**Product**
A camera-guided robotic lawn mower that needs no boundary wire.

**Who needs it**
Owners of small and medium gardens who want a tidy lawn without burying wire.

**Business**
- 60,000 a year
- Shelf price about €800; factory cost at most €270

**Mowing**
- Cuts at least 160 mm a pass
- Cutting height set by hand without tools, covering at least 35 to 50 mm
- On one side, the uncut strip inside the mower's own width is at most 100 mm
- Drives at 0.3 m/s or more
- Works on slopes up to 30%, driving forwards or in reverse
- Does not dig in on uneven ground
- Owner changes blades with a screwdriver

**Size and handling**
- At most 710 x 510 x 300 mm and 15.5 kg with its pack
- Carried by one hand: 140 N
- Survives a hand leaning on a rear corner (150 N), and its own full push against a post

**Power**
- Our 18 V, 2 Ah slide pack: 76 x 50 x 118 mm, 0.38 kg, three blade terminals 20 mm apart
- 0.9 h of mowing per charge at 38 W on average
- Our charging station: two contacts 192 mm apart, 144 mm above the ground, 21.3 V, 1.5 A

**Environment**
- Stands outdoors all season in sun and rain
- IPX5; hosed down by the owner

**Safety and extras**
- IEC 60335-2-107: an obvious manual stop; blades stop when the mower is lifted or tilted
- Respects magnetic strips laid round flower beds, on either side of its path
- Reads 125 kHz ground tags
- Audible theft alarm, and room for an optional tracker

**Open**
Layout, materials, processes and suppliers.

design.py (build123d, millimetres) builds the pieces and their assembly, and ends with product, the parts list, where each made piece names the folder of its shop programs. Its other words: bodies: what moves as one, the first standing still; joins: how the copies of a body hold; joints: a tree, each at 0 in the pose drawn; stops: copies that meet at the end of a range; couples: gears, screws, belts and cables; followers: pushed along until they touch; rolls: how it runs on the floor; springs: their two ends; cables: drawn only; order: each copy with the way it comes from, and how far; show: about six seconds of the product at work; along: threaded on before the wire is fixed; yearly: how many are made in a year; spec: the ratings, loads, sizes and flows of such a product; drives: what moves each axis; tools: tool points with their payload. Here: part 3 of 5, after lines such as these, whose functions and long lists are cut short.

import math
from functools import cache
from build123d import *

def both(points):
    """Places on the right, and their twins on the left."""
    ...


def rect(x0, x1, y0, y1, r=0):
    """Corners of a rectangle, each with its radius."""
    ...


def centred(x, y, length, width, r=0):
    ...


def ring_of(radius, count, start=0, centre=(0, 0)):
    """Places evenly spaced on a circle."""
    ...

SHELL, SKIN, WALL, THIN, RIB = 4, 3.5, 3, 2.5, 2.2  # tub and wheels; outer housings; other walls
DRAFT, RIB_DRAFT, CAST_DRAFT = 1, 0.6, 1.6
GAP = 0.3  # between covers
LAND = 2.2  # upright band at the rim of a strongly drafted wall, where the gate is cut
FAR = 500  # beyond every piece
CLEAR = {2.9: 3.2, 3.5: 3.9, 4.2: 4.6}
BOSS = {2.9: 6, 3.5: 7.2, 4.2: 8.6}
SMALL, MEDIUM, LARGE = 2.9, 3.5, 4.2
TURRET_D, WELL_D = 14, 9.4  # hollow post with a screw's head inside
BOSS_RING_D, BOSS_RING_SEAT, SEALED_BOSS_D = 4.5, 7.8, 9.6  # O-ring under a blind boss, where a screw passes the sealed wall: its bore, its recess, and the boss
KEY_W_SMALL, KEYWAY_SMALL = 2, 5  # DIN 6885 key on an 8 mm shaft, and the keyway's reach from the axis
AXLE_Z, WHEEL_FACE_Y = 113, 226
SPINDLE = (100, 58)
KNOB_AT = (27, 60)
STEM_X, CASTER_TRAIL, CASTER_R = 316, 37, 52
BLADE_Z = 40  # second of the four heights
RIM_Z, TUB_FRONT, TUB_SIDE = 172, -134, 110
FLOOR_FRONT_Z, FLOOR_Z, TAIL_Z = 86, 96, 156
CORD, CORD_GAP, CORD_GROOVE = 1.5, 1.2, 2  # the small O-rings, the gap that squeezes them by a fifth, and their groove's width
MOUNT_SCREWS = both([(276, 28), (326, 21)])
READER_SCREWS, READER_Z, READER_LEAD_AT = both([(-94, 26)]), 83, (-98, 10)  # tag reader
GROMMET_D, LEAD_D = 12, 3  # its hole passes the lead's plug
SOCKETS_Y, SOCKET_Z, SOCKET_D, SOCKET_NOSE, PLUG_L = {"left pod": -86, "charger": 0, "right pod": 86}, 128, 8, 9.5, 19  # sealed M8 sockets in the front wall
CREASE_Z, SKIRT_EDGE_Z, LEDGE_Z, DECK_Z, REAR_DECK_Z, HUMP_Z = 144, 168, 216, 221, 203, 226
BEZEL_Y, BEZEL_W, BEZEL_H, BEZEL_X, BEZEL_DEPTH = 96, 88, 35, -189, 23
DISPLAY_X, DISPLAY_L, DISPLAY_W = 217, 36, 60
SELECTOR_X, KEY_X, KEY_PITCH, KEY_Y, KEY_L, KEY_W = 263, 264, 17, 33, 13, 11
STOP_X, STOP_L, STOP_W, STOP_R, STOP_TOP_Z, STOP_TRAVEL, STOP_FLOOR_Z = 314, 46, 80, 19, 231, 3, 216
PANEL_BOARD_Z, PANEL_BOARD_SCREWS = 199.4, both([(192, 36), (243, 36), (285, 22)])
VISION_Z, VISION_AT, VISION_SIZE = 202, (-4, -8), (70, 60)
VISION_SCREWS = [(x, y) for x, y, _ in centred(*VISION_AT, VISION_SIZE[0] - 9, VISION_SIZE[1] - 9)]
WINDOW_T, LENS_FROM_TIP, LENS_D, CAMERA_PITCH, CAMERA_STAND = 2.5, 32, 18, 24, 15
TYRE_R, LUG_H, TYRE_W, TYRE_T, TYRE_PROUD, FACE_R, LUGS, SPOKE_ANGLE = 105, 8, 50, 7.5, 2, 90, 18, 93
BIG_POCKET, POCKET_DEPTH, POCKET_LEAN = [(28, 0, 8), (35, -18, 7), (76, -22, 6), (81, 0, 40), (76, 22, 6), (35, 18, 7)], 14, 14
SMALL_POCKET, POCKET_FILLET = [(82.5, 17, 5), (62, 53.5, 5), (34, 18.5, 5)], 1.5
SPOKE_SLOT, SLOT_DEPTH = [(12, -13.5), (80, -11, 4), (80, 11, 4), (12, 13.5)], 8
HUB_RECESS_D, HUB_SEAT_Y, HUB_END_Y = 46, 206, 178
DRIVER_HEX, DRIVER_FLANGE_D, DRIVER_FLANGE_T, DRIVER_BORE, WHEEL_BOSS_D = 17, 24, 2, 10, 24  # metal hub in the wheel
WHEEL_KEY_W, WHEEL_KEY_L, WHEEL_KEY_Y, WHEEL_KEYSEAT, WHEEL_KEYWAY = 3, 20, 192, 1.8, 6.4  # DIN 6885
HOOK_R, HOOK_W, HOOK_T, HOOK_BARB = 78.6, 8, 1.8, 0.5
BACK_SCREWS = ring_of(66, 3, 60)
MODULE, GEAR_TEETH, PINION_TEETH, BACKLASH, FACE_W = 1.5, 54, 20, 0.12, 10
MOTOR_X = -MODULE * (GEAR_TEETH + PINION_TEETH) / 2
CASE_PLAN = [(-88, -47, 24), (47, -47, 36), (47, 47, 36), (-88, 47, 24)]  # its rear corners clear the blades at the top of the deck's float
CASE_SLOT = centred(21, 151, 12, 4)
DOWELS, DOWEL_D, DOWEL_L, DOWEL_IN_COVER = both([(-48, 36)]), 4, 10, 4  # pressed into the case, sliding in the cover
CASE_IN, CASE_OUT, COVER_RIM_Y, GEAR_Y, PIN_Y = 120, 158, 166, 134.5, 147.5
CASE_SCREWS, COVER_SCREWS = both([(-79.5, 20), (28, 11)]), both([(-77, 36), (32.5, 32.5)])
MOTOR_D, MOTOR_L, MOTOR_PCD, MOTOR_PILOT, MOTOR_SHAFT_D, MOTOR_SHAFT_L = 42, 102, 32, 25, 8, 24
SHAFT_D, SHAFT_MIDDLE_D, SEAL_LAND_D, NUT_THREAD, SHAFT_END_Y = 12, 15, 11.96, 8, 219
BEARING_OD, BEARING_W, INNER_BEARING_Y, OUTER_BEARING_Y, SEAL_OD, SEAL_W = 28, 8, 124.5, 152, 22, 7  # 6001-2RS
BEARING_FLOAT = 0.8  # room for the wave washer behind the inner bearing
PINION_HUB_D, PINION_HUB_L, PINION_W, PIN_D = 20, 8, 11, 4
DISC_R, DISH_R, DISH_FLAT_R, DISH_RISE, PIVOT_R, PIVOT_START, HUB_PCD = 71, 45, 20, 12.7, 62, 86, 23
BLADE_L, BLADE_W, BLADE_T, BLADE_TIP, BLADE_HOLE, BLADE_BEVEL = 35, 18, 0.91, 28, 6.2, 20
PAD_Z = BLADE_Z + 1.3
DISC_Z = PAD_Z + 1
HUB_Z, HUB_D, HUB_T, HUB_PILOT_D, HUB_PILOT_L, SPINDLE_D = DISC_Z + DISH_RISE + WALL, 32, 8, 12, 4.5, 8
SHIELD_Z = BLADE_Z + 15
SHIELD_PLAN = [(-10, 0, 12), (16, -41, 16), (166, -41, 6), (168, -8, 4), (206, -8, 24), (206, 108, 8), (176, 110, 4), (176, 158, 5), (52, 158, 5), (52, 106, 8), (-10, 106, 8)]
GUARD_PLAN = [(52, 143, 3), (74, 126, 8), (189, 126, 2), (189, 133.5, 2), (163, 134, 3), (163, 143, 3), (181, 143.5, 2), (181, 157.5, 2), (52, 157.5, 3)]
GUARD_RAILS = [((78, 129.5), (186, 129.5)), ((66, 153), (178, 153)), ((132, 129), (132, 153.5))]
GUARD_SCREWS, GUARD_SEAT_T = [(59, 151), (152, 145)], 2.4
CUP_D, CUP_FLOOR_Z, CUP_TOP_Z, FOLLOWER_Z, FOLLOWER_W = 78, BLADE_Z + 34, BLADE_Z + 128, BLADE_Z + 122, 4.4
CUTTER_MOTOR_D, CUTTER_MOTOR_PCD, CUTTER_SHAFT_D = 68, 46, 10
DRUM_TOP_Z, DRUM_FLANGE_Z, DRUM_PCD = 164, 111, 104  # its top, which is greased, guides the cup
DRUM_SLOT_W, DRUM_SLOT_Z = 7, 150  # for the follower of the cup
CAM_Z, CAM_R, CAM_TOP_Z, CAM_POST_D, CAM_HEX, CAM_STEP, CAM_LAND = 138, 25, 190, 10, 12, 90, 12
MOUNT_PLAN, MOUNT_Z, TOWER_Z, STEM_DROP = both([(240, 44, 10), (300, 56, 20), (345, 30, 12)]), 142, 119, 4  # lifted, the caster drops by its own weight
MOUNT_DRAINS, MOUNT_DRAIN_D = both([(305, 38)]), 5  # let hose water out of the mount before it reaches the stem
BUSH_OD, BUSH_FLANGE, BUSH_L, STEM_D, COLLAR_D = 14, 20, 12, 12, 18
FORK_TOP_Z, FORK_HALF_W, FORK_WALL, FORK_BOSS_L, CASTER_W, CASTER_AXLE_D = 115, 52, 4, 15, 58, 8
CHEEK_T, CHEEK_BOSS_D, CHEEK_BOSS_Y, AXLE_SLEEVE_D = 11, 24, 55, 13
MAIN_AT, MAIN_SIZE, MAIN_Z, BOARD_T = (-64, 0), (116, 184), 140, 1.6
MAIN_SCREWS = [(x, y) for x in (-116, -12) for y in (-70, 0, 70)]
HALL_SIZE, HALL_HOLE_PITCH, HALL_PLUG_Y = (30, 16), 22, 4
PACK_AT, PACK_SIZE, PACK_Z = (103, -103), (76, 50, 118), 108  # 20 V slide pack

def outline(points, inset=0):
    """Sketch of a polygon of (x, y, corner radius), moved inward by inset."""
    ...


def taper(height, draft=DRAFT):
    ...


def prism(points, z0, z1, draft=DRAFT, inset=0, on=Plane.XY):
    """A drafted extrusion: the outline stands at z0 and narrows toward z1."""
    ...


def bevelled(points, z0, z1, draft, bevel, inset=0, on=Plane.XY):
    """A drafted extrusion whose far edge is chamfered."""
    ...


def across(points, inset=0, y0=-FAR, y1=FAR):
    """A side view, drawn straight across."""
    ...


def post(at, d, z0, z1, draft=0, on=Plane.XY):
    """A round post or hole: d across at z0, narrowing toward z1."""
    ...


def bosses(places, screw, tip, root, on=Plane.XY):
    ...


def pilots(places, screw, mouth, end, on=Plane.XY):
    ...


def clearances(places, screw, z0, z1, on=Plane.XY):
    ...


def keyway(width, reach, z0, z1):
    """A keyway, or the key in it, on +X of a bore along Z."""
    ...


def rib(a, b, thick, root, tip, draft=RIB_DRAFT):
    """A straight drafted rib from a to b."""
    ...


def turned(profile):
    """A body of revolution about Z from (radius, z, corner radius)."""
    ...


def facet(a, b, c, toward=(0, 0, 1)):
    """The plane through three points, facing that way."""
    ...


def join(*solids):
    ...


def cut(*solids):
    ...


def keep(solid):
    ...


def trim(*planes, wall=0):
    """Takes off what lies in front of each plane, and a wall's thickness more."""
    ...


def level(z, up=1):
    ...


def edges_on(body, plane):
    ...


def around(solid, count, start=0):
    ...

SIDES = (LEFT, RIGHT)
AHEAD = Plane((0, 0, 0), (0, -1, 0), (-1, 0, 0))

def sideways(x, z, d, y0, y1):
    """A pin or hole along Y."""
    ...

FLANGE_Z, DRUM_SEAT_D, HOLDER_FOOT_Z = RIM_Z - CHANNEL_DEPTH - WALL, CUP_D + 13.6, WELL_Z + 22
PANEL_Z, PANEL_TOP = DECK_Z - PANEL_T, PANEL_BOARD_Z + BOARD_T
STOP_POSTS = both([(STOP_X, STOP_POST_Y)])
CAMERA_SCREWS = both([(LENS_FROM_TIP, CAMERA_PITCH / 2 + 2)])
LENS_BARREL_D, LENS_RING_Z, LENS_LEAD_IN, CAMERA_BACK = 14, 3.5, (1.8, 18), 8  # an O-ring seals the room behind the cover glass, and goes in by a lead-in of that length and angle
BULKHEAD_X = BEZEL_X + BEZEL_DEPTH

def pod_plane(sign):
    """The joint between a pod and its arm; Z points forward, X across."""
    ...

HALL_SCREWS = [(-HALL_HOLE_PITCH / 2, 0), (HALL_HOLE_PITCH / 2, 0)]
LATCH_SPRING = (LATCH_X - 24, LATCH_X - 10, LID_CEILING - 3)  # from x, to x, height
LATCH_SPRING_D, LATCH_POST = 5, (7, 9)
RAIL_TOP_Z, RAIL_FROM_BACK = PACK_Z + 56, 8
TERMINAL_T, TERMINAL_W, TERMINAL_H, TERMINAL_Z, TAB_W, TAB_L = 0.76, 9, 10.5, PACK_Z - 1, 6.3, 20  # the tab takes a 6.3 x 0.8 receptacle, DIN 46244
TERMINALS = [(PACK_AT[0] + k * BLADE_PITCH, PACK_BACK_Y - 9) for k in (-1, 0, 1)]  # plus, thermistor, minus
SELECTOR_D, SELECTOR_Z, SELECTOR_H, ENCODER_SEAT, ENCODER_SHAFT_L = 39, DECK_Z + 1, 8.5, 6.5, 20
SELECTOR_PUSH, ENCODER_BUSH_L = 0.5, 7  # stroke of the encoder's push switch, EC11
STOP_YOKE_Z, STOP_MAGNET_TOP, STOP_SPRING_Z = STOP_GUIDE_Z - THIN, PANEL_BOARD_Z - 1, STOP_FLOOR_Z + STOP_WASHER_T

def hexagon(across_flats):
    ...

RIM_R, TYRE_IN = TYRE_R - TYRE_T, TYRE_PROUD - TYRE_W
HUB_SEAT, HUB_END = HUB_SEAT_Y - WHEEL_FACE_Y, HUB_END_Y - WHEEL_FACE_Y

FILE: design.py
RIM_PROFILE = [(FACE_R - 1, 0), (FACE_R, -1), (FACE_R + 0.1, -WALL), (RIM_R - 0.7, -WALL), (RIM_R, TYRE_IN)]
SMALL_POCKETS = (SMALL_POCKET, [(x, -y, r) for x, y, r in SMALL_POCKET])


def sunk(plan, depth, lean, wall):
    with BuildPart() as pocket:
        join(prism(plan, 0, -depth - wall, lean, -wall))
        fillet(edges_on(pocket, level(-depth - wall)), POCKET_FILLET + wall / 2)
    return pocket.part


def wheel_pockets(wall):
    """The face's recesses, or with a wall what they raise on the back."""
    return [*around(sunk(BIG_POCKET, POCKET_DEPTH, POCKET_LEAN, wall), 3, 60), *[p for plan in SMALL_POCKETS for p in around(sunk(plan, POCKET_DEPTH, POCKET_LEAN, wall), 3)],
            *around(prism(SPOKE_SLOT, 0, -SLOT_DEPTH - wall, 3, -wall), 3), post((0, 0), HUB_RECESS_D + 2 * wall, 0, HUB_SEAT - 1.5 * wall, 10)]


def driver_hexagon(less=0):
    return prism(hexagon(DRIVER_HEX - less), HUB_END + DRIVER_FLANGE_T, HUB_SEAT, CAST_DRAFT)


def driver_casting():
    with BuildPart() as hub:
        join(post((0, 0), DRIVER_FLANGE_D, HUB_END + DRIVER_FLANGE_T, HUB_END, 5), driver_hexagon())
        fillet([e for e in edges_on(hub, level(HUB_END + DRIVER_FLANGE_T)) if (e @ 0.5).length ** 2 - (e @ 0.5).Z ** 2 < (DRIVER_FLANGE_D / 2 - 1) ** 2], 0.5)
        cut(post((0, 0), DRIVER_BORE, HUB_END, HUB_SEAT))
    return hub.part


def make_wheel_hub():
    """Keyed and clamped on the shaft, metal to metal; its hexagon is pressed into the wheel, whose socket has the same draft."""
    with BuildPart() as hub:
        join(driver_casting())
        cut(keyway(WHEEL_KEY_W, WHEEL_KEYWAY, HUB_END, HUB_SEAT))
    return hub.part


def make_wheel():
    back = TYRE_IN + WALL
    with BuildPart() as room:
        join(turned([(0, -SHELL), (FACE_R - 2.8, -SHELL), (FACE_R - 2.4, -WALL - SHELL), (RIM_R - 4.4, -WALL - SHELL), (RIM_R - 3.6, TYRE_IN), (0, TYRE_IN)]))
        cut(*wheel_pockets(WALL), post((0, 0), WHEEL_BOSS_D, HUB_END + DRIVER_FLANGE_T, HUB_SEAT, -RIB_DRAFT))
        cut(*around(rib((8, 0), (RIM_R, 0), 2.8, 0, back), 3, 60), *around(rib((8, 0), (HOOK_R - 8, 0), 2.8, 0, back), 3), *bosses(BACK_SCREWS, MEDIUM, back, 0))
    with BuildPart() as wheel:
        join(turned([(0, 0), *RIM_PROFILE, (0, TYRE_IN)]))
        cut(room.part, *wheel_pockets(0), *pilots(BACK_SCREWS, MEDIUM, back, -POCKET_DEPTH - WALL))
        cut(Rot(Z=90) * driver_hexagon(0.06), Rot(Z=90) * prism(hexagon(DRIVER_HEX), HUB_END + DRIVER_FLANGE_T, HUB_END + DRIVER_FLANGE_T + 1.2, 30, -0.6),  # socket and lead-in
            *around(prism(rect(HOOK_R - 3.4, HOOK_R + 0.1, -HOOK_W / 2 - 0.5, HOOK_W / 2 + 0.5, 0.5), -SLOT_DEPTH - WALL, -SLOT_DEPTH, 0), 3))
    return wheel.part


def make_wheel_back():
    """Closes the wheel against mud; its collar runs round the shaft seal and keeps grass out."""
    collar = COVER_BOSS_END - 4 - WHEEL_FACE_Y
    with BuildPart() as back:
        join(turned([(WHEEL_BOSS_D / 2 + 0.5, TYRE_IN + WALL), (RIM_R - 4, TYRE_IN + WALL), (RIM_R - 4.1, TYRE_IN), (18.8, TYRE_IN), (18.5, collar), (16.5, collar), (16.2, TYRE_IN), (WHEEL_BOSS_D / 2 + 0.6, TYRE_IN)]))
        cut(*clearances(BACK_SCREWS, MEDIUM, TYRE_IN, TYRE_IN + WALL))
    return back.part


def make_tyre():
    middle, base = TYRE_PROUD - TYRE_W / 2, TYRE_R - 1

    def lug(z0, z1, lean0, lean1):
        foot, tip = rect(-4, 4, z0, z1, 2), rect(-1.8, 1.8, z0 + lean0, z1 - lean1, 1.2)
        with BuildPart() as block:
            loft([Plane.YZ.offset(base) * outline(foot), Plane.YZ.offset(TYRE_R + LUG_H) * outline(tip)], ruled=True)
        return block.part
    with BuildPart() as tyre:
        join(turned([(FACE_R - 1, 0), (FACE_R + 0.6, TYRE_PROUD), (TYRE_R - 1.4, TYRE_PROUD), (TYRE_R - 0.6, TYRE_PROUD - 0.8), (TYRE_R, middle), (TYRE_R - 0.6, TYRE_IN), *RIM_PROFILE[:0:-1]]))
        join(*around(lug(TYRE_PROUD - 14, TYRE_PROUD - 1.2, 3, 0.6), LUGS, 90), *around(lug(TYRE_IN + 1.2, TYRE_IN + 14, 0.6, 3), LUGS, 90), *around(lug(middle - 14, middle + 14, 2, 2), LUGS, 90 + 180 / LUGS))
    return tyre.part


def cap_form(wall):
    with BuildPart() as form:
        join(*around(bevelled([(10, -12.6), (HOOK_R, -10.1, 4), (HOOK_R, 10.1, 4), (10, 12.6)], -SLOT_DEPTH, 1.5 - wall, 3, 2.5 - wall / 2, wall), 3))
        join(turned([(0, -SLOT_DEPTH), (21 - wall, -SLOT_DEPTH), (20.6 - wall, -1 - wall / 2), (17.5 - wall / 2, 4 - wall), (0, 4 - wall)]))
    return form.part


def make_wheel_cap():
    """The end wall of each spoke is slit free and runs on as a snap hook."""
    catch = -SLOT_DEPTH - WALL - 0.05
    with BuildPart() as hook:
        join(across([(HOOK_R - 2, -SLOT_DEPTH), (HOOK_R, -SLOT_DEPTH), (HOOK_R + 0.04, catch), (HOOK_R + HOOK_BARB, catch), (HOOK_R + HOOK_BARB - 0.02, catch - 0.5), (HOOK_R - 0.8, catch - 3.4), (HOOK_R - HOOK_T, catch - 3.4)]))
        keep(prism(centred(HOOK_R, 0, 10, HOOK_W), -SLOT_DEPTH, catch - 4))
    with BuildPart() as cap:
        join(cap_form(0))
        cut(cap_form(2), *[slit for s in (-1, 1) for slit in around(prism(centred(HOOK_R - 1, s * (HOOK_W / 2 + 0.7), 6, 1.4), -SLOT_DEPTH, -1.2), 3)])
        join(*around(hook.part, 3))
    return cap.part


# ---------------------------------------------------------------- wheel drives; Z runs outward from the centre line
MOTOR_SCREWS = ring_of(MOTOR_PCD / 2, 4, 45, (MOTOR_X, 0))
COVER_BOSS_END = OUTER_BEARING_Y + BEARING_W + 2 + SEAL_W
SEAT_R, SEAL_SEAT_R, GEAR_HUB = BEARING_OD / 2 + 0.01, SEAL_OD / 2 - 0.01, (GEAR_Y - 1, OUTER_BEARING_Y - 0.5)
DOWEL_HOLE_CASE, DOWEL_HOLE_COVER = (CASE_OUT - DOWEL_IN_COVER - GAP, CASE_OUT - DOWEL_L, DOWEL_D - 0.03), (CASE_OUT - DOWEL_IN_COVER, CASE_OUT + 0.5, DOWEL_D + 0.03)  # mouth, end, reamer


def dowel_cores(mouth, end):
    return [post(p, DOWEL_D - 0.3, mouth, end, RIB_DRAFT) for p in DOWELS]


def dowel_holes(mouth, end, d, cored_to):
    return [*dowel_cores(mouth, cored_to), *[post(p, d, mouth, end) for p in DOWELS]]


@cache
def case_shell():
    """The gear case as its two mould halves form it. The bearing slides in its seat, against a wave washer."""
    floor, mouth, shoulder = CASE_IN + WALL, INNER_BEARING_Y + BEARING_W, INNER_BEARING_Y - BEARING_FLOAT
    with BuildPart() as room:
        join(prism(CASE_PLAN, CASE_OUT, floor, DRAFT, SKIN))
        cut(post((0, 0), BEARING_OD + 6, mouth, CASE_IN, -DRAFT), *[rib((0, s * 15), (0, s * 46), THIN, CASE_IN, mouth - 1) for s in (-1, 1)], rib((15, 0), (20, 0), THIN, CASE_IN, mouth - 1), rib((-15, 0), (-38, 0), THIN, CASE_IN, floor + 2.5),
            *[post(p, DOWEL_D + 4, DOWEL_HOLE_CASE[0], CASE_IN, -RIB_DRAFT) for p in DOWELS], *[rib((x, y), (x, 1.27 * y), THIN, CASE_IN, DOWEL_HOLE_CASE[0] - 1) for x, y in DOWELS],
            *bosses(COVER_SCREWS, SMALL, CASE_OUT, CASE_IN))
    with BuildPart() as case:
        join(prism(CASE_PLAN, CASE_OUT, CASE_IN, DRAFT))
        cut(room.part, post((MOTOR_X, 0), MOTOR_PILOT + 0.1, CASE_IN, floor),
            turned([(0, floor - 0.5), (SEAL_OD / 2 - 0.5, floor - 0.5), (SEAL_OD / 2, shoulder), (SEAT_R, shoulder), (SEAT_R, mouth - 0.5), (SEAT_R + 0.5, mouth), (0, mouth)]))
        cut(*[post(p, 4.5, CASE_IN, floor) for p in MOTOR_SCREWS], *clearances(CASE_SCREWS, LARGE, CASE_IN, floor), *pilots(COVER_SCREWS, SMALL, CASE_OUT, CASE_OUT - 9), *[post(p, 3.6, CASE_IN, CASE_OUT - 12, RIB_DRAFT) for p in COVER_SCREWS],
            *dowel_holes(*DOWEL_HOLE_CASE, floor + 17), *[post(p, DOWEL_D + 0.6, CASE_IN, floor + 14.5, RIB_DRAFT) for p in DOWELS])
    return case.part


def case_slots():
    """The sunk slots near the wheel, one above and one below, so that the case serves both sides."""
    return [across(CASE_SLOT, 0, s * 30, s * FAR) - prism(CASE_PLAN, CASE_OUT, CASE_IN, DRAFT, 1.4) for s in (-1, 1)]


def make_gear_case():
    with BuildPart() as case:
        join(case_shell())
        cut(*case_slots())
    return case.part


def make_gear_cover():
    """Two dowels line its bearing up with the case's; the lip holds the sealant. Its rim carries the case's outline on, and hides the screws."""
    seat, face = OUTER_BEARING_Y + BEARING_W, CASE_OUT + WALL
    with BuildPart() as lip:
        join(prism(CASE_PLAN, CASE_OUT, CASE_OUT - 2.5, 3, SKIN + 0.2))
        cut(prism(CASE_PLAN, CASE_OUT, CASE_OUT - 2.5, -3, SKIN + 2.2), *[post(p, BOSS[SMALL] + 2, CASE_OUT, CASE_OUT - 2.5, -3) for p in COVER_SCREWS])
    with BuildPart() as cover:
        join(bevelled(CASE_PLAN, CASE_OUT, COVER_RIM_Y, DRAFT, 0.6) - prism(CASE_PLAN, face, COVER_RIM_Y, -DRAFT, RIB), lip.part,
             turned([(0, OUTER_BEARING_Y), (BEARING_OD / 2 + 3, OUTER_BEARING_Y), (BEARING_OD / 2 + 3.4, face - 1), (BEARING_OD / 2 + 3.2, seat + 2.5), (SEAL_OD / 2 + 3.3, seat + 2.5), (SEAL_OD / 2 + 3, COVER_BOSS_END), (0, COVER_BOSS_END)]))
        join(*[post(p, DOWEL_D + 4, DOWEL_HOLE_COVER[0], CASE_OUT, -DRAFT) for p in DOWELS],
             *around(rib((BEARING_OD / 2 + 2, 0), (39, 0), RIB, CASE_OUT + 1, CASE_OUT - 5), 6))
        cut(turned([(0, OUTER_BEARING_Y), (SEAT_R + 0.5, OUTER_BEARING_Y), (SEAT_R, OUTER_BEARING_Y + 0.5), (SEAT_R, seat), (SEAL_OD / 2 - 1, seat), (SEAL_OD / 2 - 1, seat + 2),
                    (SEAL_SEAT_R, seat + 2), (SEAL_SEAT_R, COVER_BOSS_END - 0.5), (SEAL_SEAT_R + 0.5, COVER_BOSS_END), (0, COVER_BOSS_END)]), *clearances(COVER_SCREWS, SMALL, CASE_OUT, face))
        cut(*dowel_holes(*DOWEL_HOLE_COVER, CASE_OUT + 1.2))
    return cover.part


def gear_outline(teeth):
    """Involute teeth of 20 degrees, one of them on +X."""
    pitch = MODULE * teeth / 2
    base, root, tip = pitch * math.cos(math.radians(20)), pitch - 1.25 * MODULE, pitch + MODULE
    involute = lambda r: math.tan(math.acos(min(base / r, 1))) - math.acos(min(base / r, 1))
    half = lambda r: (math.pi * MODULE / 2 - BACKLASH) / (2 * pitch) + involute(pitch) - involute(r)
    at = lambda r, a: Vector(r * math.cos(a), r * math.sin(a))
    start, step, edges = max(root, base + 0.05), 2 * math.pi / teeth, []
    for a in (k * step for k in range(teeth)):
        rise, fall = ([at(r, a + s * half(r)) for r in (start, (start + tip) / 2, tip)[::-s]] for s in (-1, 1))
        floor = [fall[-1], *([at(root, a + half(root) + 0.012), at(root, a + step - half(root) - 0.012)] if start > root else []), at(start, a + step - half(start))]
        edges += [Edge.make_three_point_arc(*rise), Edge.make_line(rise[-1], fall[0]), Edge.make_three_point_arc(*fall), *[Edge.make_line(p, q) for p, q in zip(floor, floor[1:])]]
    return Face(Wire(edges))


def gear_body(rim_blank):
    rim, web = MODULE * (GEAR_TEETH / 2 - 1.25) - 3.4, GEAR_Y + FACE_W / 2
    with BuildPart() as gear:
        join(rim_blank)
        for way in (-1, 1):
            cut(post((0, 0), 2 * rim, web + way * FACE_W / 2, web + way * WALL / 2, 3) - around(rib((0, 0), (rim + 1, 0), WALL, web, web + way * 4.4, 3), 6, 30))
        join(post((0, 0), SHAFT_MIDDLE_D + 8, web, GEAR_HUB[1], DRAFT), post((0, 0), SHAFT_MIDDLE_D + 8, web, GEAR_HUB[0], DRAFT))
    return gear.part


def make_wheel_gear():
    with BuildPart() as teeth:
        extrude(Pos(Z=GEAR_Y) * gear_outline(GEAR_TEETH), amount=FACE_W)
    with BuildPart() as gear:
        join(gear_body(teeth.part))
        cut(post((0, 0), SHAFT_MIDDLE_D + 0.03, *GEAR_HUB), sideways(0, PIN_Y, PIN_D, -20, 20))
    return gear.part


PINION_Y = GEAR_Y - 0.5 - PINION_HUB_L


def make_pinion():
    with BuildPart() as pinion:
        extrude(Pos(Z=PINION_HUB_L) * gear_outline(PINION_TEETH), amount=PINION_W)
        join(post((0, 0), PINION_HUB_D, 0, PINION_HUB_L))
        cut(post((0, 0), MOTOR_SHAFT_D, 0, PINION_HUB_L + PINION_W), keyway(KEY_W_SMALL, KEYWAY_SMALL, 0, PINION_HUB_L + PINION_W))
    return pinion.part


SHAFT_SEAT_END = HUB_SEAT_Y - 0.5  # short of the hub's face, so that the nut clamps the hub on the shoulder
SHAFT_PROFILE = [(SHAFT_D / 2 - 0.5, INNER_BEARING_Y), (SHAFT_D / 2, INNER_BEARING_Y + 0.5), (SHAFT_D / 2, INNER_BEARING_Y + BEARING_W), (SHAFT_MIDDLE_D / 2, INNER_BEARING_Y + BEARING_W),
                 (SHAFT_MIDDLE_D / 2, OUTER_BEARING_Y), (SHAFT_D / 2, OUTER_BEARING_Y), (SHAFT_D / 2, OUTER_BEARING_Y + BEARING_W), (SEAL_LAND_D / 2, OUTER_BEARING_Y + BEARING_W + 1),
                 (SEAL_LAND_D / 2, HUB_END_Y - 1), (SEAL_LAND_D / 2 - 0.25, HUB_END_Y), (DRIVER_BORE / 2 - 0.01, HUB_END_Y), (DRIVER_BORE / 2 - 0.01, SHAFT_SEAT_END - 1), (DRIVER_BORE / 2 - 0.5, SHAFT_SEAT_END),
                 (3.1, SHAFT_SEAT_END), (3.1, SHAFT_SEAT_END + 2.5), (NUT_THREAD / 2, SHAFT_SEAT_END + 2.5), (NUT_THREAD / 2, SHAFT_END_Y - 1), (NUT_THREAD / 2 - 1, SHAFT_END_Y)]
WHEEL_KEY_PLAN, WHEEL_KEY_FLOOR = centred(0, WHEEL_KEY_Y, WHEEL_KEY_W, WHEEL_KEY_L, WHEEL_KEY_W / 2), DRIVER_BORE / 2 - WHEEL_KEYSEAT


def shaft_of(profile):
    return turned([(0, profile[0][1]), *profile, (0, profile[-1][1])])


def make_wheel_shaft():
    with BuildPart() as shaft:
        join(shaft_of(SHAFT_PROFILE))
        cut(across(WHEEL_KEY_PLAN, 0, WHEEL_KEY_FLOOR, SHAFT_D), sideways(0, PIN_Y, PIN_D, -10, 10))
    return shaft.part


# ---------------------------------------------------------------- cutter, about the spindle's axis
PIVOTS = ring_of(PIVOT_R, 3, PIVOT_START)
HUB_SCREWS = ring_of(HUB_PCD / 2, 3, PIVOT_START)
CUTTER_SCREWS, SHIELD_SCREWS = ring_of(CUTTER_MOTOR_PCD / 2, 3, 60), ring_of(CUTTER_MOTOR_PCD / 2, 3)  # the motor's own, and the shield's
CUTTER_HOLES = [*CUTTER_SCREWS, *SHIELD_SCREWS]
INSERT_D, INSERT_L = 5, 6


def make_disc():
    flat, rim = DISC_Z + DISH_RISE, DISC_Z + WALL
    with BuildPart() as disc:
        join(turned([(0, flat), (DISH_FLAT_R, flat, 6), (DISH_R, DISC_Z, 6), (DISC_R - 0.1, DISC_Z), (DISC_R, rim), (DISH_R + 0.7, rim, 3), (DISH_FLAT_R + 0.7, HUB_Z, 9), (0, HUB_Z)]))
        join(*[post(p, 58, DISC_Z + 0.5, PAD_Z, 20) & post((0, 0), 2 * DISC_R - 0.6, DISC_Z + 1, PAD_Z, 20) for p in ring_of(PIVOT_R + 15, 3, PIVOT_START)],  # pads on which the blades swing
             *[post(p, 10.4, rim - 1, PAD_Z + 10, DRAFT) for p in PIVOTS])
        cut(post((0, 0), HUB_PILOT_D + 0.1, flat, HUB_Z), *[post(p, 4.5, flat, HUB_Z) for p in HUB_SCREWS], *[post(p, 2.5, flat, HUB_Z) for p in ring_of(HUB_PCD / 2, 3, PIVOT_START + 60)], *[post(p, INSERT_D, PAD_Z, PAD_Z + 8.5) for p in PIVOTS])
    return disc.part


BLADE_EDGE = 0.15  # land left at the cutting edges


def make_blade():
    """Its pivot is the origin; both long edges cut."""
    with BuildPart() as blade:
        with BuildSketch():
            with Locations((BLADE_TIP - BLADE_L / 2, 0)):
                RectangleRounded(BLADE_L, BLADE_W, 0.5)
            Circle(BLADE_HOLE / 2, mode=Mode.SUBTRACT)
        extrude(amount=BLADE_T)
        run = 1 / math.tan(math.radians(BLADE_BEVEL))
        trim(*[facet((0, s * BLADE_W / 2, BLADE_EDGE), (1, s * BLADE_W / 2, BLADE_EDGE), (0, s * (BLADE_W / 2 - run), BLADE_EDGE + 1)) for s in (-1, 1)])
    return blade.part


HUB_PROFILE = [(HUB_PILOT_D / 2 - 0.5, -HUB_PILOT_L), (HUB_PILOT_D / 2, 0.5 - HUB_PILOT_L), (HUB_PILOT_D / 2, 0), (HUB_D / 2, 0), (HUB_D / 2, HUB_T - 0.5), (HUB_D / 2 - 0.5, HUB_T)]


def make_disc_hub():
    """Keyed on the motor's shaft, and drawn against its shoulder by a screw in its end."""
    with BuildPart() as hub:
        join(shaft_of(HUB_PROFILE))
        cut(post((0, 0), SPINDLE_D, -HUB_PILOT_L, HUB_T), *[post(p, 4, 0, HUB_T) for p in HUB_SCREWS], keyway(KEY_W_SMALL, KEYWAY_SMALL, -HUB_PILOT_L, HUB_T))  # M4
    return hub.part


def make_shield():
    top = SHIELD_Z + WALL
    with BuildPart() as lips:
        join(prism(SHIELD_PLAN, top, BLADE_Z))
        cut(prism(SHIELD_PLAN, BLADE_Z, SHIELD_Z, DRAFT, THIN))
        cut(prism([(-20, -12), (-20, 170), (197, 170), (197, 20), (180, -2), (160, -2), (160, -60), (132, -60), (132, -30), (20, -30), (6, -12)], SHIELD_Z, BLADE_Z - 1, -8))
    with BuildPart() as shield:
        join(lips.part, *bosses(GUARD_SCREWS, MEDIUM, top + 4.5, top - 1), Pos(*SPINDLE) * turned([(0, SHIELD_Z), (34.5, SHIELD_Z), (32, CUP_FLOOR_Z, 3), (0, CUP_FLOOR_Z)]))
        cut(Pos(*SPINDLE) * turned([(0, SHIELD_Z), (31.5, SHIELD_Z), (29.4, CUP_FLOOR_Z - WALL, 1), (0, CUP_FLOOR_Z - WALL)]), post(SPINDLE, HUB_D + 1, SHIELD_Z, CUP_FLOOR_Z),
            *[Pos(*SPINDLE) * post(p, d, CUP_FLOOR_Z - WALL - 1, CUP_FLOOR_Z) for places, d in ((SHIELD_SCREWS, 4.5), (CUTTER_SCREWS, 8.8)) for p in places],
            *pilots(GUARD_SCREWS, MEDIUM, SHIELD_Z, top + 5), post((186, 26), 14, SHIELD_Z, top))
    return shield.part


def make_side_guard():
    """A forked bar with two rails, closed below the blade tips, on the side that cuts near the edge."""
    floor = BLADE_Z - 9
    with BuildPart() as guard:
        join(prism(GUARD_PLAN, floor, floor - WALL))
        join(rib((62, 155.4), (172, 155.4), 3, floor - 1, SHIELD_Z), *[post(p, 11, SHIELD_Z, floor - 1, -DRAFT) for p in GUARD_SCREWS],
             *[rib(a, b, 3.6, floor - 1, floor - WALL - 4, 6) for a, b in GUARD_RAILS])
        cut(*[post(p, 7.2, SHIELD_Z - GUARD_SEAT_T, floor - WALL, -DRAFT) for p in GUARD_SCREWS], *clearances(GUARD_SCREWS, MEDIUM, SHIELD_Z - GUARD_SEAT_T, SHIELD_Z))
    return guard.part


KEY_W_CUP, KEY_LENGTH, CUP_FOOT_Z, CUP_RIM_Z = 4, 56.5, SHIELD_Z + WALL + 0.5, CUP_TOP_Z + 7


def cup_outside():
    """The motor cup as its two side halves form it: smooth, so that it slides, with the follower on -X and the key on +X."""
    r, middle = CUP_D / 2, FOLLOWER_Z + FOLLOWER_W / 2
    tip = KNOB_AT[0] + CAM_R - 6 - SPINDLE[0]
    with BuildPart() as follower:
        join(prism(rect(KNOB_AT[1] - SPINDLE[1] - FOLLOWER_W / 2, KNOB_AT[1] - SPINDLE[1] + FOLLOWER_W / 2, FOLLOWER_Z, CUP_TOP_Z + 6, FOLLOWER_W / 2 - 0.2), tip, 1 - r, -RIB_DRAFT, on=Plane.YZ))
    with BuildPart() as cup:
        join(shaft_of([(r - 1, CUP_FOOT_Z), (r, CUP_FOOT_Z + 3), (r, CUP_RIM_Z)]), follower.part, prism(centred(0, CUP_RIM_Z - 1 - KEY_LENGTH / 2, KEY_W_CUP, KEY_LENGTH, 0.6), r - 1, r + 2.8, 0, on=Plane.YZ))
    return cup.part


def cup_cores():
    """What the upper and the lower core take out."""
    floor, r, seal = CUP_FLOOR_Z + WALL, CUP_D / 2, CUP_FLOOR_Z - SEAL_W
    with BuildPart() as upper:
        join(post((0, 0), CUP_D - 5, CUP_RIM_Z, floor, RIB_DRAFT), *[post(p, 4 + 2 * CORD_GROOVE, floor, floor - CORD_GAP) for p in CUTTER_HOLES])
    with BuildPart() as lower:
        join(turned([(0, CUP_FOOT_Z), (r - 2.6, CUP_FOOT_Z), (r - 3, CUP_FLOOR_Z), (SEAL_OD / 2 + 3.1, CUP_FLOOR_Z), (SEAL_OD / 2 + 3, seal), (SEAL_OD / 2 - 0.03, seal), (SEAL_OD / 2 - 0.03, CUP_FLOOR_Z), (6, CUP_FLOOR_Z), (6, floor), (0, floor)]))
        join(*[post(p, 4.5, CUP_FLOOR_Z - 1, floor - CORD_GAP) for p in CUTTER_HOLES])
    return upper.part, lower.part


def make_motor_cup():
    with BuildPart() as cup:
        join(cup_outside())
        cut(*cup_cores())
    return cup.part


# The wiper's rim is centred in the tub and clamped by the drum. Its thin lip faces the wet side, follows the cup's 0.3 of play, and drags with about 1 N against the deck's 8 N
WIPER_T, WIPER_D, WIPER_BORE, WIPER_H, LIP_T = 2, DRUM_SEAT_D - 0.2, CUP_D - 1.2, 7, 0.8


def make_guide_drum():
    foot, r, flange = FLOOR_Z + SHELL + WIPER_T - 0.3, CUP_D / 2, DRUM_FLANGE_Z + WALL
    with BuildPart() as drum:
        join(turned([(r + 4.5, foot), (r + 6.4, foot), (r + 6.7, DRUM_FLANGE_Z), (r + 8.5, DRUM_FLANGE_Z), (r + 8.4, flange), (r + 6.8, flange), (r + 6.2, DRUM_TOP_Z), (r + 0.25, DRUM_TOP_Z), (r + 0.25, DRUM_TOP_Z - WALL), (r + 3.4, DRUM_TOP_Z - WALL)]))
        join(*around(prism(rect(r + 6, 57.5, -5.5, 5.5, 4), DRUM_FLANGE_Z, flange), 3))
        cut(prism(rect(r - 1, r + 3.2, -KEY_W_CUP / 2 - 0.25, KEY_W_CUP / 2 + 0.25), DRUM_TOP_Z - WALL, DRUM_TOP_Z, 0), *clearances(ring_of(DRUM_PCD / 2, 3), MEDIUM, DRUM_FLANGE_Z, flange))
        cut(prism(centred(-r, KNOB_AT[1] - SPINDLE[1], 20, DRUM_SLOT_W), DRUM_SLOT_Z, DRUM_TOP_Z, -5 * DRAFT))
    return drum.part


def make_wiper():
    lip, wall = WIPER_BORE / 2, CUP_D / 2 + 2.5
    with BuildPart() as wiper:
        join(turned([(lip, 1), (lip + LIP_T, 1), (wall - 1, WIPER_H - 1), (wall - 0.1, WIPER_H - 1), (wall, 0), (WIPER_D / 2, 0), (WIPER_D / 2, WIPER_T), (wall + 1.1, WIPER_T), (wall + 0.9, WIPER_H, 0.6), (wall - 0.85 - LIP_T, WIPER_H, 0.6)]))
    return wiper.part


# ---------------------------------------------------------------- caster
CASTER_X = STEM_X + CASTER_TRAIL
MOUNT_BORE, FORK_BORE = BUSH_OD - 0.03, STEM_D - 0.08  # reamed, for press fits
WHEEL_PEG, CASTER_HUB_D, SPACER_END = (30, 0), 13, FORK_HALF_W - CHEEK_T - 0.7


def make_caster_mount():
    floor = MOUNT_Z + WALL
    with BuildPart() as room:
        join(prism(MOUNT_PLAN, TAIL_Z, floor, 3, WALL))
        fillet(edges_on(room, level(floor)), WALL / 2)
    with BuildPart() as mount:
        join(prism(MOUNT_PLAN, TAIL_Z, TAIL_Z - LAND, 0), prism(MOUNT_PLAN, TAIL_Z - LAND, MOUNT_Z, 3))
        fillet(edges_on(mount, level(MOUNT_Z)), WALL)
        cut(room.part)
        join(*[post(p, TURRET_D, TAIL_Z, floor - 1, -DRAFT) for p in MOUNT_SCREWS], post((STEM_X, 0), BUSH_OD + 7, TOWER_Z, floor - 1, -DRAFT),
             *[Pos(STEM_X) * r for r in around(rib((8, 0), (24, 0), 2.6, floor - 1, TOWER_Z) & across([(0, floor), (23, floor), (23, MOUNT_Z - 3), (10.4, TOWER_Z + 3), (0, TOWER_Z + 3)]), 4)],
             *[rib((x, -42), (x, 42), 2.2, floor - 1, TAIL_Z - 0.5) for x in (258, 294)])
        cut(post((STEM_X, 0), MOUNT_BORE, TOWER_Z, floor), *[post(p, WELL_D, TAIL_Z - WALL, MOUNT_Z, -DRAFT) for p in MOUNT_SCREWS], *clearances(MOUNT_SCREWS, LARGE, TAIL_Z - WALL, TAIL_Z))
        cut(*[post(p, MOUNT_DRAIN_D, MOUNT_Z, floor, -DRAFT) for p in MOUNT_DRAINS])
    return mount.part


CHEEK_FRONT, CHEEK_FLOOR = 298.5, FORK_HALF_W - CHEEK_T + FORK_WALL
FORK_PLAN = both([(276, 16, 12), (288, FORK_HALF_W, 14), (390, FORK_HALF_W, 8)])
FORK_INSIDE = both([(280, 16, 8), (291, FORK_HALF_W - FORK_WALL, 5), (CHEEK_FRONT, FORK_HALF_W - FORK_WALL, 2), (CHEEK_FRONT, FORK_HALF_W - CHEEK_T, 2), (400, FORK_HALF_W - CHEEK_T, 4)])
FORK_SIDE_VIEW = [(270, 120), (337, 120), (338, 104, 20), (CASTER_X + 13, 62, 14), (CASTER_X + 13.6, 39, 12), (CASTER_X - 11, 39, 12), (296, 98, 20), (270, 100)]


@cache
def fork_shell():
    foot, ceiling = FORK_TOP_Z - FORK_BOSS_L, FORK_TOP_Z - FORK_WALL
    with BuildPart() as room:
        join(prism(FORK_INSIDE, 36, ceiling, RIB_DRAFT))
        fillet(edges_on(room, level(ceiling)), 1.5)
        cut(post((STEM_X, 0), STEM_D + 5.4, foot, FORK_TOP_Z, -DRAFT), *[rib((x, -FORK_HALF_W), (x, FORK_HALF_W), 2.6, FORK_TOP_Z, foot + 4) for x in (STEM_X - 16, STEM_X)])
    with BuildPart() as fork:
        join(bevelled(FORK_PLAN, 36, FORK_TOP_Z, RIB_DRAFT, 1.5))
        cut(room.part)
        keep(across(FORK_SIDE_VIEW))
        cut(post((STEM_X, 0), FORK_BORE, foot, FORK_TOP_Z))
    return fork.part


def caster_axle_hole():
    return sideways(CASTER_X, CASTER_R, CASTER_AXLE_D + 0.1, -FAR, FAR)


def cheek_boss(side):
    """The round boss on a cheek: a ring, and in it the axle's sleeve."""
    axle = (CASTER_X, (CASTER_R - AXLE_Z) * side.y_dir.Z)
    with BuildPart() as boss:
        join(post(axle, CHEEK_BOSS_D, CHEEK_BOSS_Y, CHEEK_FLOOR - 1, -DRAFT, side))
        cut(post(axle, CHEEK_BOSS_D - 2 * RIB, CHEEK_BOSS_Y, CHEEK_FLOOR - 1, 2 * DRAFT, side))
        join(post(axle, AXLE_SLEEVE_D, CHEEK_BOSS_Y, CHEEK_FLOOR - 1, -2 * DRAFT, side))
    return boss.part


def cheek_pockets(side):
    """Core a thick cheek out from outside, on both sides of a rib."""
    up = side.y_dir.Z
    plan = [(x, (z - AXLE_Z) * up, *r) for x, z, *r in [(CHEEK_FRONT, FORK_TOP_Z - 1, 5), (FORK_SIDE_VIEW[1][0], FORK_TOP_Z - 1, 5), *FORK_SIDE_VIEW[2:6], (CHEEK_FRONT, 95, 8)]]
    with BuildPart() as pockets:
        join(prism(plan, CHEEK_FLOOR, 2 * FORK_HALF_W, -DRAFT, FORK_WALL - 0.5, side))
        cut(side.location * rib((CASTER_X - 4.5, (CASTER_R + 8.5 - AXLE_Z) * up), (STEM_X, (FORK_TOP_Z - AXLE_Z) * up), THIN, CHEEK_FLOOR, FORK_HALF_W - 1.5))
    return pockets.part

def make_caster_fork():
    with BuildPart() as fork:
        join(fork_shell())
        cut(*[cheek_pockets(side) for side in SIDES])
        join(*[cheek_boss(side) for side in SIDES])
        cut(caster_axle_hole())
    return fork.part


def make_caster_wheel_half():
    """Two of these, welded rim to rim, make the crowned wheel."""
    half, r, hub, socket = CASTER_W / 2, CASTER_R, CASTER_HUB_D / 2, (-WHEEL_PEG[0], 0)
    with BuildPart() as shell:
        join(turned([(hub - taper(half, RIB_DRAFT), 0), (hub + 2.2, 0), (hub + 2.8, half - WALL), (r - 7, half - WALL, 12), (r - 3.4, 8, 30), (r - 3.2, 0), (r, 0), (r - 0.2, 8, 33), (r - 4.4, half, 15), (hub, half)]))
        join(*around(rib((hub + 1, 0), (r - 10, 0), 2, half - 1.5, 4), 6, 30), *[post(p, 4.8, 0, half - 1.5, -RIB_DRAFT) for p in (WHEEL_PEG, socket)], post(WHEEL_PEG, 2.4, 0, -WALL, DRAFT))
        cut(post(socket, 2.5, 0, 6, DRAFT))
    return shell.part


def make_caster_spacer():
    """The wheel's plain bearing, pressed into its hub; Z runs outward."""
    bore, seat, half = CASTER_AXLE_D / 2 + 0.1, CASTER_HUB_D / 2 + 0.03, CASTER_W / 2
    with BuildPart() as spacer:
        join(turned([(bore + 0.15, half - 14), (seat - 0.6, half - 14), (seat - taper(13, RIB_DRAFT), half - 13), (seat, half), (8.3, half), (8, SPACER_END), (bore + 0.2, SPACER_END), (bore, half), (bore, half - 3)]))
    return spacer.part


CLIP_Z, STEM_TOP = MOUNT_Z + WALL + 1 + STEM_DROP, TAIL_Z - 1.5
STEM_PROFILE = [(STEM_D / 2 - 0.6, FORK_TOP_Z - FORK_BOSS_L + 0.5), (STEM_D / 2, FORK_TOP_Z - FORK_BOSS_L + 2), (STEM_D / 2, FORK_TOP_Z), (COLLAR_D / 2, FORK_TOP_Z), (COLLAR_D / 2, TOWER_Z - 1), (STEM_D / 2 - 0.03, TOWER_Z - 1),
                (STEM_D / 2 - 0.03, CLIP_Z), (4.5, CLIP_Z), (4.5, CLIP_Z + 1.15), (STEM_D / 2 - 0.03, CLIP_Z + 1.15), (STEM_D / 2 - 0.03, STEM_TOP - 0.5), (STEM_D / 2 - 0.53, STEM_TOP)]
STEM_TAP = 12


def make_caster_stem():
    with BuildPart() as stem:
        join(shaft_of(STEM_PROFILE))
        cut(post((0, 0), 6.1, STEM_TOP, STEM_TOP - 3), post((0, 0), 5, STEM_PROFILE[0][1], STEM_PROFILE[0][1] + STEM_TAP), post((0, 0), 4.2, STEM_PROFILE[0][1], STEM_PROFILE[0][1] + STEM_TAP + 3))  # magnet; M5
    return stem.part


AXLE_CLIP = CHEEK_BOSS_Y + 0.1
AXLE_PROFILE = [(6.5, -AXLE_CLIP - 2.5), (7, -AXLE_CLIP - 2), (7, -AXLE_CLIP), (CASTER_AXLE_D / 2, -AXLE_CLIP), (CASTER_AXLE_D / 2, AXLE_CLIP), (3.5, AXLE_CLIP), (3.5, AXLE_CLIP + 0.95), (CASTER_AXLE_D / 2, AXLE_CLIP + 0.95),
                (CASTER_AXLE_D / 2, AXLE_CLIP + 2.5), (CASTER_AXLE_D / 2 - 0.5, AXLE_CLIP + 3)]


def make_caster_axle():
    with BuildPart() as axle:
        join(shaft_of(AXLE_PROFILE))
    return axle.part


# ---------------------------------------------------------------- boards
def bare_board(length, width, holes, slots=(), notches=()):
    with BuildPart() as board:
        with BuildSketch():
            RectangleRounded(length, width, BOARD_CORNER)
            with Locations(*holes):
                Circle(CLEAR[SMALL] / 2, mode=Mode.SUBTRACT)
            for slot in slots:
                with Locations(slot):
                    SlotOverall(2.8, 1.5, mode=Mode.SUBTRACT)
            for x, y in notches:  # open toward the rear edge
                with Locations((x + NOTCH_W / 2, y)):
                    SlotCenterToCenter(NOTCH_W, NOTCH_W, mode=Mode.SUBTRACT)
        extrude(amount=BOARD_T)
    return board.part


def local(places, origin):
    return [(x - origin[0], y - origin[1]) for x, y in places]


PANEL_BOARD_AT, PANEL_BOARD_SIZE, DISPLAY_HEADER_X, BOARD_CORNER, NOTCH_W = (254, 0), (136, 82), 15, 3, 16
VISION_HOLES = local(VISION_SCREWS, VISION_AT)
PROCESSOR_W, PROCESSOR_H, SINK_W, SINK_BASE, SINK_H, SINK_FINS = 15, 1.4, 30, 2.5, 14, 7


def make_main_board():
    return bare_board(*MAIN_SIZE, local(MAIN_SCREWS, MAIN_AT))


def make_panel_board():
    """Slotted for the encoder's lugs, and notched for the stop key's guides."""
    return bare_board(*PANEL_BOARD_SIZE, *[local(places, PANEL_BOARD_AT) for places in (PANEL_BOARD_SCREWS, both([(SELECTOR_X, 5.6)]), STOP_POSTS)])


def make_vision_board():
    return bare_board(*VISION_SIZE, VISION_HOLES)


def make_hall_board():
    return bare_board(*HALL_SIZE, HALL_SCREWS)


def sink_section():
    pitch, points = (SINK_W - 1.5) / (SINK_FINS - 1), [(SINK_W / 2, 0), (-SINK_W / 2, 0)]
    for k in range(SINK_FINS):
        y = k * pitch - SINK_W / 2
        points += [(y, SINK_BASE), (y, SINK_H), (y + 1.5, SINK_H), (y + 1.5, SINK_BASE)][k == 0:4 - (k == SINK_FINS - 1)]
    return points


def make_heat_sink():
    with BuildPart() as sink:
        extrude(Plane.YZ * outline(sink_section()), amount=SINK_W / 2, both=True)
    return sink.part


# ---------------------------------------------------------------- bought parts
def cross_recess(d, top):
    return [prism(centred(0, 0, *size), top, top - 0.45 * d, 0) for size in ((d, 0.22 * d), (0.22 * d, d))]


@cache
def tapping_screw(d, length):
    with BuildPart() as screw:
        join(turned([(0, -length), (0.1 * d, -length), (d / 2, 0.8 * d - length), (d / 2, 0), (0.95 * d, 0), (0.95 * d, 0.48 * d), (0.62 * d, 0.83 * d), (0, 0.83 * d)]))
        cut(*cross_recess(d, 0.83 * d))
    return screw.part


@cache
def pan_screw(d, length):
    head, high = {3: (5.6, 2.4), 4: (8, 3.1), 5: (9.5, 3.7)}[d]
    with BuildPart() as screw:
        join(turned([(0, -length), (0.39 * d, -length), (d / 2, 0.12 * d - length), (d / 2, 0), (head / 2, 0), (head / 2, 0.45 * high), (0.3 * head, high), (0, high)]))
        cut(*cross_recess(d, high))
    return screw.part


def make_blade_screw():
    with BuildPart() as screw:
        join(turned([(0, BLADE_Z - PAD_Z - 5.5), (2, BLADE_Z - PAD_Z - 5.5), (2, BLADE_Z - PAD_Z), (3, BLADE_Z - PAD_Z), (3, 0), (4.8, 0), (4.8, 1.2), (3, 2.6), (0, 2.6)]))
        cut(*cross_recess(4, 2.6))
    return screw.part


def make_wheel_key():
    return across(WHEEL_KEY_PLAN, 0, WHEEL_KEY_FLOOR, WHEEL_KEY_FLOOR + WHEEL_KEY_W)


def make_socket():
    """Its flange, with the seal in its face, lies on z = 0."""
    with BuildPart() as socket:
        join(post((0, 0), SOCKET_D, -SHELL - 5, SOCKET_NOSE), prism(hexagon(12), 0, 2.5, 0))
    return socket.part


def make_socket_plug():
    """Angled; its lead leaves toward +X."""
    with BuildPart() as plug:
        join(post((0, 0), 10, 3, PLUG_L), post((0, PLUG_L - 4.5), 8, 0, 14, 0, Plane.YZ))
        cut(post((0, 0), SOCKET_D, 3, SOCKET_NOSE))
    return plug.part


@cache
def sleeve(bore, outside, length):
    """Washers, pins, bearing rings, and coil springs as they sit."""
    with BuildPart() as ring:
        with BuildSketch():
            Circle(outside / 2)
            if bore:
                Circle(bore / 2, mode=Mode.SUBTRACT)
        extrude(amount=length)
    return ring.part


@cache
def nut(thread, flats, high, collar=0):
    with BuildPart() as body:
        with BuildSketch():
            RegularPolygon(flats / 2, 6, major_radius=False)
        extrude(amount=high)
        if collar:
            join(post((0, 0), flats - 0.8, high, high + collar, 20))
        cut(post((0, 0), thread, 0, high + collar))
    return body.part


@cache
def e_clip(groove, outside, thick):
    with BuildPart() as clip:
        with BuildSketch():
            Circle(outside / 2)
            Circle(groove / 2, mode=Mode.SUBTRACT)
            Rectangle(outside, 0.85 * groove, align=(Align.MIN, Align.CENTER), mode=Mode.SUBTRACT)
        extrude(amount=thick)
    return clip.part


@cache
def o_ring(bore, cord):
    with BuildPart() as ring:
        Torus((bore + cord) / 2, cord / 2)
    return ring.part


@cache
def lip_seal(shaft):
    """Air side at z = 0."""
    r, out, w = shaft / 2, SEAL_OD / 2, SEAL_W
    return turned([(out - 0.35, 0), (out, 0.7), (out, w - 0.7), (out - 0.35, w), (out - 1.3, w), (out - 1.4, 2), (r + 2.1, 2), (r + 2.2, w - 0.4), (r + 1.5, w - 0.4), (r, 0.72 * w), (r + 1.3, 2), (r, 0.6), (r + 1.5, 0)])


def make_flanged_bush():
    return turned([(STEM_D / 2, 1), (BUSH_FLANGE / 2, 1), (BUSH_FLANGE / 2, 0), (BUSH_OD / 2, 0), (BUSH_OD / 2, 1.8 - BUSH_L), (BUSH_OD / 2 - 0.45, 1 - BUSH_L), (STEM_D / 2, 1 - BUSH_L)])


def make_grommet():
    """Moulded onto its jacketed lead; its flanges pinch the wall."""
    r = GROMMET_D / 2
    return turned([(LEAD_D / 2, 1.6), (r + 1.6, 1.6, 0.8), (r + 1.6, -0.4), (r, -0.4), (r, 0.4 - SHELL), (r + 1, 0.4 - SHELL), (r - 0.5, -SHELL - 2), (LEAD_D / 2, -SHELL - 2)])


END_TAP, END_WASHER_T = 10, 1.6
ROTOR_END = HUB_Z - HUB_PILOT_L + 0.5 - CUP_FLOOR_Z - WALL


def make_gearmotor():
    """Its front face is z = 0."""
    r = MOTOR_D / 2
    with BuildPart() as motor:
        join(turned([(0, -MOTOR_L), (r - 2, -MOTOR_L), (r, 2 - MOTOR_L), (r, -52), (r - 0.5, -52), (r - 0.5, -50), (r, -50), (r, 0), (MOTOR_PILOT / 2, 0), (MOTOR_PILOT / 2, 2), (0, 2)]))
        cut(post((0, 0), MOTOR_SHAFT_D + 0.05, 2, -14), *[post(p, 4, 0, -8) for p in local(MOTOR_SCREWS, (MOTOR_X, 0))])
    return motor.part


def make_gearmotor_shaft():
    """With a collar for the pinion, its key, and M4 in its end."""
    r, collar = MOTOR_SHAFT_D / 2 - 0.005, PINION_Y - CASE_IN
    with BuildPart() as shaft:
        join(shaft_of([(r, -14), (r, 2.5), (r + 1.5, 2.5), (r + 1.5, collar), (r, collar), (r, MOTOR_SHAFT_L - 0.5), (r - 0.5, MOTOR_SHAFT_L)]), keyway(KEY_W_SMALL - 0.01, KEYWAY_SMALL - 0.2, collar + 2, MOTOR_SHAFT_L - 2))
        cut(post((0, 0), 4, MOTOR_SHAFT_L, MOTOR_SHAFT_L - END_TAP))
    return shaft.part


def make_cutter_stator():
    """Base, bearing tube, wound stator and dust cover; its mounting face is z = 0."""
    r = CUTTER_MOTOR_D / 2
    with BuildPart() as stator:
        join(turned([(CUTTER_SHAFT_D / 2 + 0.03, 0), (r, 0), (r, 38, 3), (0, 38), (0, 36), (r - 1.5, 36), (r - 1.5, 7), (10, 7), (10, 11), (27, 11), (27, 27), (10, 27), (10, 30), (CUTTER_SHAFT_D / 2 + 0.03, 30)]))
        cut(*[post(p, 4, 0, 5.8) for p in CUTTER_HOLES])
    return stator.part


def make_cutter_rotor():
    """Bell and shaft; the shaft's stepped end has a key and M4."""
    r, seat = SPINDLE_D / 2 - 0.005, HUB_Z + HUB_T - CUP_FLOOR_Z - WALL
    with BuildPart() as rotor:
        join(turned([(0, ROTOR_END), (r - 0.5, ROTOR_END), (r, ROTOR_END + 0.5), (r, seat), (CUTTER_SHAFT_D / 2 - 0.2, seat), (CUTTER_SHAFT_D / 2, seat + 0.8), (CUTTER_SHAFT_D / 2, 30.05), (8, 30.05), (8, 31.5), (27.5, 31.5), (27.5, 10), (31.5, 10), (31.5, 34, 2), (0, 34)]))
        join(keyway(KEY_W_SMALL - 0.01, KEYWAY_SMALL - 0.2, ROTOR_END + 1, seat - 1))
        cut(post((0, 0), 4, ROTOR_END, ROTOR_END + END_TAP))
    return rotor.part


def make_pack():
    length, thick, high = PACK_SIZE
    with BuildPart() as pack:
        join(bevelled(centred(0, 0, length, thick, 5), 0, high, 0, 3))
        cut(*[prism(centred(s * length / 2, thick / 2 - RAIL_FROM_BACK, 6.4, 4), 0, RAIL_TOP_Z - PACK_Z + 4, 0) for s in (-1, 1)],
            *[prism(centred(*p, TERMINAL_W + 1, TERMINAL_T), 0, TERMINAL_H + 0.5, 0) for p in local(TERMINALS, PACK_AT)])
    return pack.part


def make_camera():
    """A sealed case with two ears, whose front is z = 0; the lens looks toward +Z."""
    with BuildPart() as camera:
        join(prism(centred(0, 0, 9, 34, 4), 0, -1.2, 0), prism(centred(0, 0, 23, 21, 3), 5, -CAMERA_BACK, 0),
             post((0, 0), LENS_BARREL_D + 2, 0, CAMERA_STAND - LENS_RING_Z - CORD_GROOVE), post((0, 0), LENS_BARREL_D, 0, CAMERA_STAND - 2))
        cut(*clearances(local(CAMERA_SCREWS, (LENS_FROM_TIP, 0)), SMALL, 0, -1.2))
    return camera.part


def make_display():
    under = DECK_Z - SKIN - PANEL_TOP
    with BuildPart() as display:
        join(prism(centred(0, 0, DISPLAY_L + 5, DISPLAY_W + 5, 1), under - 6, under - 0.1, 0), prism(centred(0, 0, DISPLAY_L - 1, DISPLAY_W - 1, 1), under - 1, under + 2.1, 0),
             *[prism(centred(s * DISPLAY_HEADER_X, 0, 2.5, 2.5 * pins), 0, under - 5, 0) for s, pins in ((1, 8), (-1, 4))])
    return display.part


def make_encoder():
    """Its switch's dome, which presses the shaft's collar up against the bush, is not drawn"""
    with BuildPart() as encoder:
        join(prism(centred(0, 0, 12, 13.2, 0.8), 0, -ENCODER_SEAT, 0), post((0, 0), 7, 0, ENCODER_BUSH_L))
        cut(post((0, 0), 5.1, -1.4, ENCODER_BUSH_L), post((0, 0), 7, -1.4, -2.4 - SELECTOR_PUSH))
    return encoder.part


def make_encoder_shaft():
    with BuildPart() as shaft:
        join(post((0, 0), 6.8, -2.4, -1.4), post((0, 0), 5, -2.4, 8), post((0, 0), 6, ENCODER_BUSH_L + SELECTOR_PUSH, ENCODER_SHAFT_L))
        cut(prism(rect(-4, 4, 1.5, 4), ENCODER_SHAFT_L - 10, ENCODER_SHAFT_L, 0))
    return shaft.part


def make_tag_reader():
    with BuildPart() as reader:
        join(prism(centred(0, 0, 22, 62, 2), 0, -BOARD_T, 0), prism(centred(0, 0, 18, 40, 6), 0, -5, 0))
        cut(*clearances([(0, y) for _, y in READER_SCREWS], SMALL, 0, -BOARD_T))
    return reader.part


def make_processor():
    return prism(centred(0, 0, PROCESSOR_W, PROCESSOR_W), 0, PROCESSOR_H, 0)


def make_tilt_sensor():
    return prism(centred(0, 0, 3, 2.5), 0, 0.8, 0)


# wire, outside, active coils, free length, fitted length
STOP_SPRING = (0.8, 13, 3.5, 17.5, STOP_TOP_Z - THIN - STOP_SPRING_Z)  # light, so that the key also goes down when it is pressed at one end
BOLT_SPRING = (0.5, LATCH_SPRING_D, 9, 18, LATCH_SPRING[1] - LATCH_SPRING[0])


def make_stop_spring():
    return sleeve(STOP_SPRING[1] - 2 * STOP_SPRING[0], STOP_SPRING[1], STOP_SPRING[4])


def make_latch_spring():
    return sleeve(BOLT_SPRING[1] - 2 * BOLT_SPRING[0], BOLT_SPRING[1], BOLT_SPRING[4])


def make_insert():
    return turned(rect(2, INSERT_D / 2, -INSERT_L, 0))


# ---------------------------------------------------------------- assembly
FLIP = Rot(180, 0, 0)
WASHER_T = 0.8


def downward(places, z, screw):
    """Screws put in from above, their heads on z."""
    return [Pos(p[0], p[1], z) * screw for p in places]


def upward(places, z, screw):
    return [Pos(p[0], p[1], z) * FLIP * screw for p in places]


def in_turrets(places, screw):
    return [Pos(x, y, seat - WALL) * FLIP * screw for x, y, seat in places]


def on_rings(places):
    return [Pos(x, y, seat - CORD_GAP / 2) * o_ring(BOSS_RING_D, CORD) for x, y, seat in places]


def socket_plane(name):
    """On the tub's drafted front wall; Z points outward, X along the plug's lead."""
    y, lean = SOCKETS_Y[name], math.radians(DRAFT)
    return Plane((TUB_FRONT + taper(RIM_Z - SOCKET_Z), y, SOCKET_Z), (0, math.copysign(1, y), 0) if y else (-math.sin(lean), 0, math.cos(lean)), (-math.cos(lean), 0, -math.sin(lean)))


def on_sides(place, piece):
    return [side.location * place * piece for side in SIDES]


if __name__ == "__main__":
    here, spindle, knob, stem = Location(), Pos(*SPINDLE), Pos(*KNOB_AT), Pos(STEM_X)
    wheel_at = Pos(Z=WHEEL_FACE_Y)
    pinion_turn = Rot(Z=180 / PINION_TEETH - 90 + (180 - SPOKE_ANGLE) % (360 / GEAR_TEETH) * GEAR_TEETH / PINION_TEETH)  # a gap faces the wheel gear's tooth
    caster_at = Plane((CASTER_X, 0, CASTER_R), (1, 0, 0), (0, 1, 0)).location
    pods = [pod_plane(s).location for s in (-1, 1)]
    bezels = [AHEAD.location * Pos(y, CREASE_Z, -BULKHEAD_X) for y in (BEZEL_Y, -BEZEL_Y)]
    vision_at = Pos(*VISION_AT, VISION_Z) * FLIP
    large, medium, small, short = tapping_screw(LARGE, 13), tapping_screw(MEDIUM, 13), tapping_screw(SMALL, 9.5), tapping_screw(SMALL, 8)
    washer, magnet, hall_board, bush = sleeve(3.7, 11, WASHER_T), sleeve(0, 6, 3), make_hall_board(), make_flanged_bush()
